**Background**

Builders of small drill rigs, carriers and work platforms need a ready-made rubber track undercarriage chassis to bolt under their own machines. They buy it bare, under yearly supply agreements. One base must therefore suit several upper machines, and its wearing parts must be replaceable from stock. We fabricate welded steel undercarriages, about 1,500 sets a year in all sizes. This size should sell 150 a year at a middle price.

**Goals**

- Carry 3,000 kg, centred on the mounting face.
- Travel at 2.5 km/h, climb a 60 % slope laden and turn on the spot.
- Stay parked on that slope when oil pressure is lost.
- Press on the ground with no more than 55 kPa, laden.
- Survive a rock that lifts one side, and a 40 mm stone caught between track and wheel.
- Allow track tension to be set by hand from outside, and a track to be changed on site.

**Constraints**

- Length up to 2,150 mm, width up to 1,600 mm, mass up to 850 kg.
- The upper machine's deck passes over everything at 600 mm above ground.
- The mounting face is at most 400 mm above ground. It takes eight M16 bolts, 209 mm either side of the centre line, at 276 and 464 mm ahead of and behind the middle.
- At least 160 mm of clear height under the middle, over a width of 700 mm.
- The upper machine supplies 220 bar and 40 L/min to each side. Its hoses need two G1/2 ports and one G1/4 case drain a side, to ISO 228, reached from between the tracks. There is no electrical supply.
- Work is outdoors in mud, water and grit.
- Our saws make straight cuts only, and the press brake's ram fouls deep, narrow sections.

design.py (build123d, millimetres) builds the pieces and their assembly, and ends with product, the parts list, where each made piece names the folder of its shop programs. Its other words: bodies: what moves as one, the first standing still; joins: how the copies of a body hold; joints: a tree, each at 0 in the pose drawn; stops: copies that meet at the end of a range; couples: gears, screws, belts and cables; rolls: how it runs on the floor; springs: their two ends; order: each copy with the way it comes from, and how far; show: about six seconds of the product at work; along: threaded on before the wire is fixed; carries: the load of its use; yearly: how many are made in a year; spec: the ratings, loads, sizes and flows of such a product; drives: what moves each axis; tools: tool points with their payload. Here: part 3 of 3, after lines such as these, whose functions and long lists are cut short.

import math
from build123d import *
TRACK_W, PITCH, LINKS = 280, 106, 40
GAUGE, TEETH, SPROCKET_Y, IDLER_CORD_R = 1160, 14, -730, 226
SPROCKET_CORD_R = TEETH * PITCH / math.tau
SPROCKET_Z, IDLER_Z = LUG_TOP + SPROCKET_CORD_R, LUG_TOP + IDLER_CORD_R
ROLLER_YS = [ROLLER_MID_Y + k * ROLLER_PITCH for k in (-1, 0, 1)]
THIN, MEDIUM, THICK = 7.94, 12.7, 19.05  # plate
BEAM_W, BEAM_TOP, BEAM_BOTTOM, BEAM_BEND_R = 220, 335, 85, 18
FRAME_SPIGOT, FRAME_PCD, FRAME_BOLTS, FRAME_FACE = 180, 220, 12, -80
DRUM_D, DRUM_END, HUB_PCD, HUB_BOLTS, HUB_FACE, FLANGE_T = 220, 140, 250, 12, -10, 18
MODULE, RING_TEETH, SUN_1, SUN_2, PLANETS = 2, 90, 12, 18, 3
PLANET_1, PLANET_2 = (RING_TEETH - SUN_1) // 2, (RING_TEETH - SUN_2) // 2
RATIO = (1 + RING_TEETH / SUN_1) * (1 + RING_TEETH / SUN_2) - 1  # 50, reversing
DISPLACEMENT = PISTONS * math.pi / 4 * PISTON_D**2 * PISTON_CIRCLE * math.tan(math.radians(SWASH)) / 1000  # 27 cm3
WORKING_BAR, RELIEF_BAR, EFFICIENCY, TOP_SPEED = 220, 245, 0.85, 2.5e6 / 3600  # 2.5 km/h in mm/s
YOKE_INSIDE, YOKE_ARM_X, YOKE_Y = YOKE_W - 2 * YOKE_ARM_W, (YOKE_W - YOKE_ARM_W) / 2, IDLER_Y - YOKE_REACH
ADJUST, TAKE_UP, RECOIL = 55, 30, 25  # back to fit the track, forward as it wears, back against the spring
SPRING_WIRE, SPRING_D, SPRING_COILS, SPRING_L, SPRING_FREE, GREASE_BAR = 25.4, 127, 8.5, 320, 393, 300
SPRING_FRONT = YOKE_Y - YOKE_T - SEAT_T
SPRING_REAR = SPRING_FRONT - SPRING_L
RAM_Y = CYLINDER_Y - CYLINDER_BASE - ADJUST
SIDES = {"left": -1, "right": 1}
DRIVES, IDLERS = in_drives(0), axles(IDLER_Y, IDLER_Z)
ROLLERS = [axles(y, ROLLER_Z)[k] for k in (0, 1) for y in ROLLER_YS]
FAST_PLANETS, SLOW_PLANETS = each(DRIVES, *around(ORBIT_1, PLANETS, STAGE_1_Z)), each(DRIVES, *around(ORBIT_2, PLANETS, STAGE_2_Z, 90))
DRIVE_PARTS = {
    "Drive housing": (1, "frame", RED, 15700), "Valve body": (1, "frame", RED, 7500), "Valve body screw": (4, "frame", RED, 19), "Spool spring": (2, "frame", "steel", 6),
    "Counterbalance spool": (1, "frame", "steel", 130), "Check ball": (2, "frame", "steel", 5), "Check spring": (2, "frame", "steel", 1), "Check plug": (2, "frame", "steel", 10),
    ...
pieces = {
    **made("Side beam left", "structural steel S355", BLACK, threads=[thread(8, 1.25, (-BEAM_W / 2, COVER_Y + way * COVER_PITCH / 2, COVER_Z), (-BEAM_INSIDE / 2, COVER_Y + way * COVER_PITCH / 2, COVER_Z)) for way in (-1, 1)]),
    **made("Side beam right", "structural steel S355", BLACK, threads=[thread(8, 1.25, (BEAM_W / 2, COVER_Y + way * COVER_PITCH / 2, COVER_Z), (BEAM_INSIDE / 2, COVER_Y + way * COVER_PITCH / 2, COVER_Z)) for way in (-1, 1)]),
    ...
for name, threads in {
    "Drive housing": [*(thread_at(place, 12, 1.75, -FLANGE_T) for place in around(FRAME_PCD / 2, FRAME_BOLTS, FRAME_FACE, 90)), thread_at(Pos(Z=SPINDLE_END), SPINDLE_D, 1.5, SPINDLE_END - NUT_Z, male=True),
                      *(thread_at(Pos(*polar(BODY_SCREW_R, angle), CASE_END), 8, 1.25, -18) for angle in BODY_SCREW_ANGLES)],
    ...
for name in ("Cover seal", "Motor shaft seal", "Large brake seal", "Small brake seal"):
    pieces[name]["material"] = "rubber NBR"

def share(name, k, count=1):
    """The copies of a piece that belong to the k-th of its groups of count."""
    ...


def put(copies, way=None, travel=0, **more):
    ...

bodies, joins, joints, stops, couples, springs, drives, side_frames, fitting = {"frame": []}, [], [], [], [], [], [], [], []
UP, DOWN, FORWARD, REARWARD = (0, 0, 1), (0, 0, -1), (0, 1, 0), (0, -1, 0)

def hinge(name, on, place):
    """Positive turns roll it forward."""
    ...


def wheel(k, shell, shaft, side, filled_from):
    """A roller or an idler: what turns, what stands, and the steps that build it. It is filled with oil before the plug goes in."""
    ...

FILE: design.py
for k, (name, side) in enumerate(SIDES.items()):
    one = lambda piece: share(piece, k)[0]
    beam, track, outboard, inboard = f"Side beam {name}-1", one("Rubber track"), (side, 0, 0), (-side, 0, 0)
    sprocket, rotor, carrier, adjuster, yoke, idler = (f"{name} {body}" for body in ("sprocket", "rotor", "carrier", "adjuster", "yoke", "idler"))

    # The side frame, MAG welded in a jig, upside down. The drive's bracket is welded and then machined on its own, and set on by its bore
    guides, floors, cradles = share("Guide bar", k, 4), share("Floor plate", k, 2), share("Cradle plate", k, 2)
    joins += [[piece, beam, "weld"] for piece in (*guides, *floors, *cradles, one("Bulkhead"), one("Drive stay"), one("Idler doubler"), one("End plate"), "Crossbeam-1", "Crossbeam-2")]
    joins += [[guide, cradle, "weld"] for guide in guides[2:] for cradle in cradles] + [[floors[1], cradles[0], "weld"], [one("Drive stay"), one("Bulkhead"), "weld"]]
    joins += [[piece, one("End plate"), "weld"] for piece in (one("Drive plate"), one("Guard rim"), one("Drive web"), one("Drive stay"), "Crossbeam-1")]
    joins += [[piece, one("Guard rim"), "weld"] for piece in (one("Drive plate"), one("Drive web"))]
    side_frames.append({"group": f"{name} side", "steps": [
        {"group": f"{name} bracket", "steps": [put([one("End plate")]), put([one("Drive plate")], REARWARD, 30), put([one("Guard rim")], inboard, 180), put([one("Drive web")], outboard, 30)]},
        put([beam]), put([one("Bulkhead")], DOWN, 260), put([one("Drive stay")], DOWN, 260), put(guides[:2], FORWARD, 570), put(guides[2:], FORWARD, 570), put(cradles, DOWN, 140), put(floors, DOWN, 70),
        put([one("Idler doubler")], UP, 30), put([f"@{name} bracket"], REARWARD, 30)]})

    # The travel drive: sun, carrier, sun, fixed posts, ring
    parts = {body: [copy for piece, (count, on, _, _) in DRIVE_PARTS.items() if on == body for copy in share(piece, k, count)] for body in {row[1] for row in DRIVE_PARTS.values()}}
    bodies[sprocket] = [*parts["sprocket"], one("Sprocket"), *share("Sprocket screw", k, HUB_BOLTS)]
    bodies[rotor], bodies[carrier] = parts["rotor"], parts["carrier"]
    joins += [[one("Name plate"), one("Valve body"), "glue"], [one("Swashplate"), one("Drive housing"), "press"], [one("Motor front outer ring"), one("Drive housing"), "press"], [one("Motor rear outer ring"), one("Valve body"), "press"],
              [one("Motor front inner ring"), one("Motor shaft"), "press"], [one("Motor rear inner ring"), one("Motor shaft"), "press"], *([ring, one("Drive hub"), "press"] for ring in share("Hub outer ring", k, 2))]
    for body in (sprocket, rotor, carrier):
        hinge(body, "frame", DRIVES[k])
    for stage, on, places, ratio in (("Slow", "frame", SLOW_PLANETS, RING_TEETH / PLANET_2), ("Fast", carrier, FAST_PLANETS, (1 + RING_TEETH / SUN_2) * RING_TEETH / PLANET_1)):
        for n in range(PLANETS):
            planet, index = f"{name} {stage.lower()} planet {n + 1}", k * PLANETS + n
            bodies[planet] = share(f"{stage} planet", index) + share(f"{stage} needle cage", index)
            hinge(planet, on, places[index])
            couples.append({"follows": planet, "drive": sprocket, "ratio": ratio, "between": [bodies[planet][0], one("Drive hub")], "unit": True})
    couples.append({"follows": carrier, "drive": f"{name} slow planet 1", "ratio": -PLANET_2 / SUN_2, "between": [one("First carrier"), share("Slow planet", k, PLANETS)[0]], "unit": True})
    couples.append({"follows": rotor, "drive": sprocket, "ratio": -RATIO, "between": [one("Motor shaft"), one("Gearbox cover")], "unit": True})
    newton_metres = lambda bar: round(bar * DISPLACEMENT / 10 / math.tau * RATIO * EFFICIENCY, -1)
    drives.append({"joint": sprocket, "by": [one("Drive housing"), one("Motor shaft")], "rated": newton_metres(WORKING_BAR), "peak": newton_metres(RELIEF_BAR), "speed": round(math.degrees(TOP_SPEED / SPROCKET_CORD_R)), "brake": True})
    fitting += [put([copy for copies in parts.values() for copy in copies], outboard, 340), put(share("Drive screw", k, FRAME_BOLTS), inboard, 150),
                put([one("Sprocket")], outboard, 170), put(share("Sprocket screw", k, HUB_BOLTS), outboard, 170)]

    # The rollers
    for n in range(len(ROLLER_YS)):
        roller, index = f"{name} roller {n + 1}", k * len(ROLLER_YS) + n
        bodies[roller], _, steps = wheel(index, *share("Roller shell", index), *share("Roller shaft", index), side, outboard)
        hinge(roller, "frame", ROLLERS[index])
        couples.append({"follows": roller, "drive": sprocket, "between": [bodies[roller][0], one("Sprocket")], "belt": track})
        steps += [put([shim], way, 20) for shim, way in zip(share("Roller shim", index, 2), (outboard, inboard))]
        fitting += [{"group": roller, "steps": steps}, put([f"@{roller}"], DOWN, 130)]
        for washer, screw, way in zip(share("Roller washer", index, 2), share("Roller screw", index, 2), (outboard, inboard)):
            fitting += [put([washer], way, 20), put([screw], way, 50)]

    # The idler: grease pushes the cylinder off the ram, the cylinder the spring, the spring the yoke, until the track is tight
    seats, arms, recoil = share("Spring seat", k, 2), share("Yoke arm", k, 2), f"{name} recoil"
    bodies[idler], axle, steps = wheel(len(ROLLERS) + k, one("Idler wheel"), one("Idler axle"), side, (1, 0, 0))
    bodies[adjuster] = [*map(one, ("Grease cylinder", "Cylinder gland", "Ram wiper", "Valve washer", "Grease valve", "Tie rod", "Rod washer", "Rod nut")), seats[0]]
    bodies[yoke] = [*axle, *arms, one("Yoke plate"), seats[1], *share("Yoke screw", k, 4), *share("Axle set screw", k, 2)]
    joins.append([one("Ram wiper"), one("Cylinder gland"), "press"])
    line = lambda y: [side * GAUGE / 2, y, IDLER_Z]
    # Grease shut in by the valve holds the cylinder. In this new track it goes on toward its stop only as the spring gives
    joints.append({"name": adjuster, "type": "slide", "on": "frame", "moves": adjuster, "at": line(RAM_Y), "axis": FORWARD, "range": [-ADJUST, TAKE_UP], "after": {recoil: -RECOIL}, "holds_by": "load"})
    joints.append({"name": recoil, "type": "slide", "on": adjuster, "moves": yoke, "at": line(YOKE_Y), "axis": FORWARD, "range": [-RECOIL, 0]})
    hinge(idler, yoke, IDLERS[k])
    stops += [{"joint": adjuster, "at": -ADJUST, "between": [one("Grease ram"), one("Grease cylinder")]}, {"joint": adjuster, "at": TAKE_UP, "between": [one("Grease ram"), one("Cylinder gland")]},
              {"joint": recoil, "at": -RECOIL, "between": [seats[1], one("Tie rod")]}, {"joint": recoil, "at": 0, "between": [one("Yoke plate"), one("Rod washer")]}]
    springs.append({"copy": one("Recoil spring"), "from": [adjuster, line(SPRING_REAR)], "to": [yoke, line(SPRING_FRONT)]})
    couples.append({"follows": idler, "drive": sprocket, "between": [one("Idler wheel"), one("Sprocket")], "belt": track})
    fitting += [
        {"group": f"{name} ram", "steps": [put([one("Grease ram")]), put([one("Ram back-up ring")], FORWARD, 30), put([one("Ram seal")], FORWARD, 30)]},
        {"group": f"{name} spring pack", "steps": [  # the spring is held in a press while the nut goes on, with the valve's seat turned outboard; its 35 kN then keep it so
            put([one("Tie rod")]), put([seats[0]], REARWARD, 70), put([one("Grease cylinder")], REARWARD, 50), put([one("Recoil spring")], FORWARD, 400),
            put([seats[1]], FORWARD, 100), put([one("Yoke plate")], FORWARD, 70), put([one("Rod washer")], FORWARD, 50), put([one("Rod nut")], FORWARD, 50),
            put([f"@{name} ram"], REARWARD, 120), put([one("Cylinder gland")], REARWARD, 180), put([one("Ram wiper")], REARWARD, 140)]},
        {"group": f"{name} idler", "steps": [
            *steps, put([arms[0]], (-1, 0, 0), 40), put([arms[1]], (1, 0, 0), 40), put(share("Axle set screw", k, 2), FORWARD, 30),
            put([f"@{name} spring pack"], REARWARD, 60), put(share("Yoke screw", k, 4), REARWARD, 50)]},
        put([f"@{name} idler"], FORWARD, 1130),
        put([track], in_place="wound"),  # it is endless, and is levered over the sprocket and the idler while the ram is in
        put([one("Valve washer")], outboard, 100), put([one("Grease valve")], outboard, 120),
        put([one("Access cover")], outboard, 40), put(share("Cover bolt", k, 2), outboard, 40)]

joins += [[f"Mounting plate-{n + 1}", f"Crossbeam-{n // 2 + 1}", "weld"] for n in range(4)]
joins += [[f"Corner wedge-{n + 1}", piece, "weld"] for n in range(4) for piece in (f"Crossbeam-{n // 2 + 1}", f"Side beam {list(SIDES)[n % 2]}-1")]

# Supply: oil from the upper machine's pump, 220 bar and 40 L/min a side, to two G1/2 ports and a G1/4 drain on each valve block, plugged for shipping.
# The brakes close by spring when the pressure falls, so the upper machine's stop button holds both tracks. It has no cables, hoses, boards or sensors of its own.
product = {
    "name": "Rubber track undercarriage, 3 t",
    "yearly": 150,  # of some 1,500 sets in all sizes
    "pieces": pieces,
    "bodies": bodies,
    "joins": joins,
    "joints": joints,
    "stops": stops,
    "couples": couples,
    "springs": springs,
    "drives": drives,
    "tools": [{"on": "Crossbeam-1", "at": [0, 0, BEAM_TOP + MEDIUM], "payload_kg": 3000}],
    "carries": [{"on": share("Mounting plate", 0, 4), "newtons": 29400}],
    "order": [*side_frames, put(["@left side"]), put(["Crossbeam-1", "Crossbeam-2"], UP, 200), put(["@right side"], (1, 0, 0), 100), put(share("Corner wedge", 0, 4), UP, 30), put(share("Mounting plate", 0, 4), UP, 30), *fitting],
    "rolls": {"along": FORWARD, "wheels": []},
    "show": [
        {"move": {"left sprocket": 180, "right sprocket": 180, "roll": TEETH * PITCH / 2}, "seconds": 2},
        {"move": {"left recoil": -RECOIL, "right recoil": -RECOIL}, "seconds": 0.4},
        {"move": {"left recoil": 0, "right recoil": 0}, "seconds": 0.4},
        {"move": {"left sprocket": -90, "right sprocket": -90, "roll": -TEETH * PITCH / 4}, "seconds": 2.4},
        {"move": {"left sprocket": 0, "right sprocket": 0, "roll": 0}, "seconds": 1}],
    "spec": {
        "grams": 750000,
        "size": [1920, GAUGE + TRACK_W, None],
        "mates": [[f"Valve body-{n}", "G1/2"] for n in (1, 2)],
        "loads": [{"in": f"Grease cylinder-{n}", "bar": GREASE_BAR} for n in (1, 2)]},
}
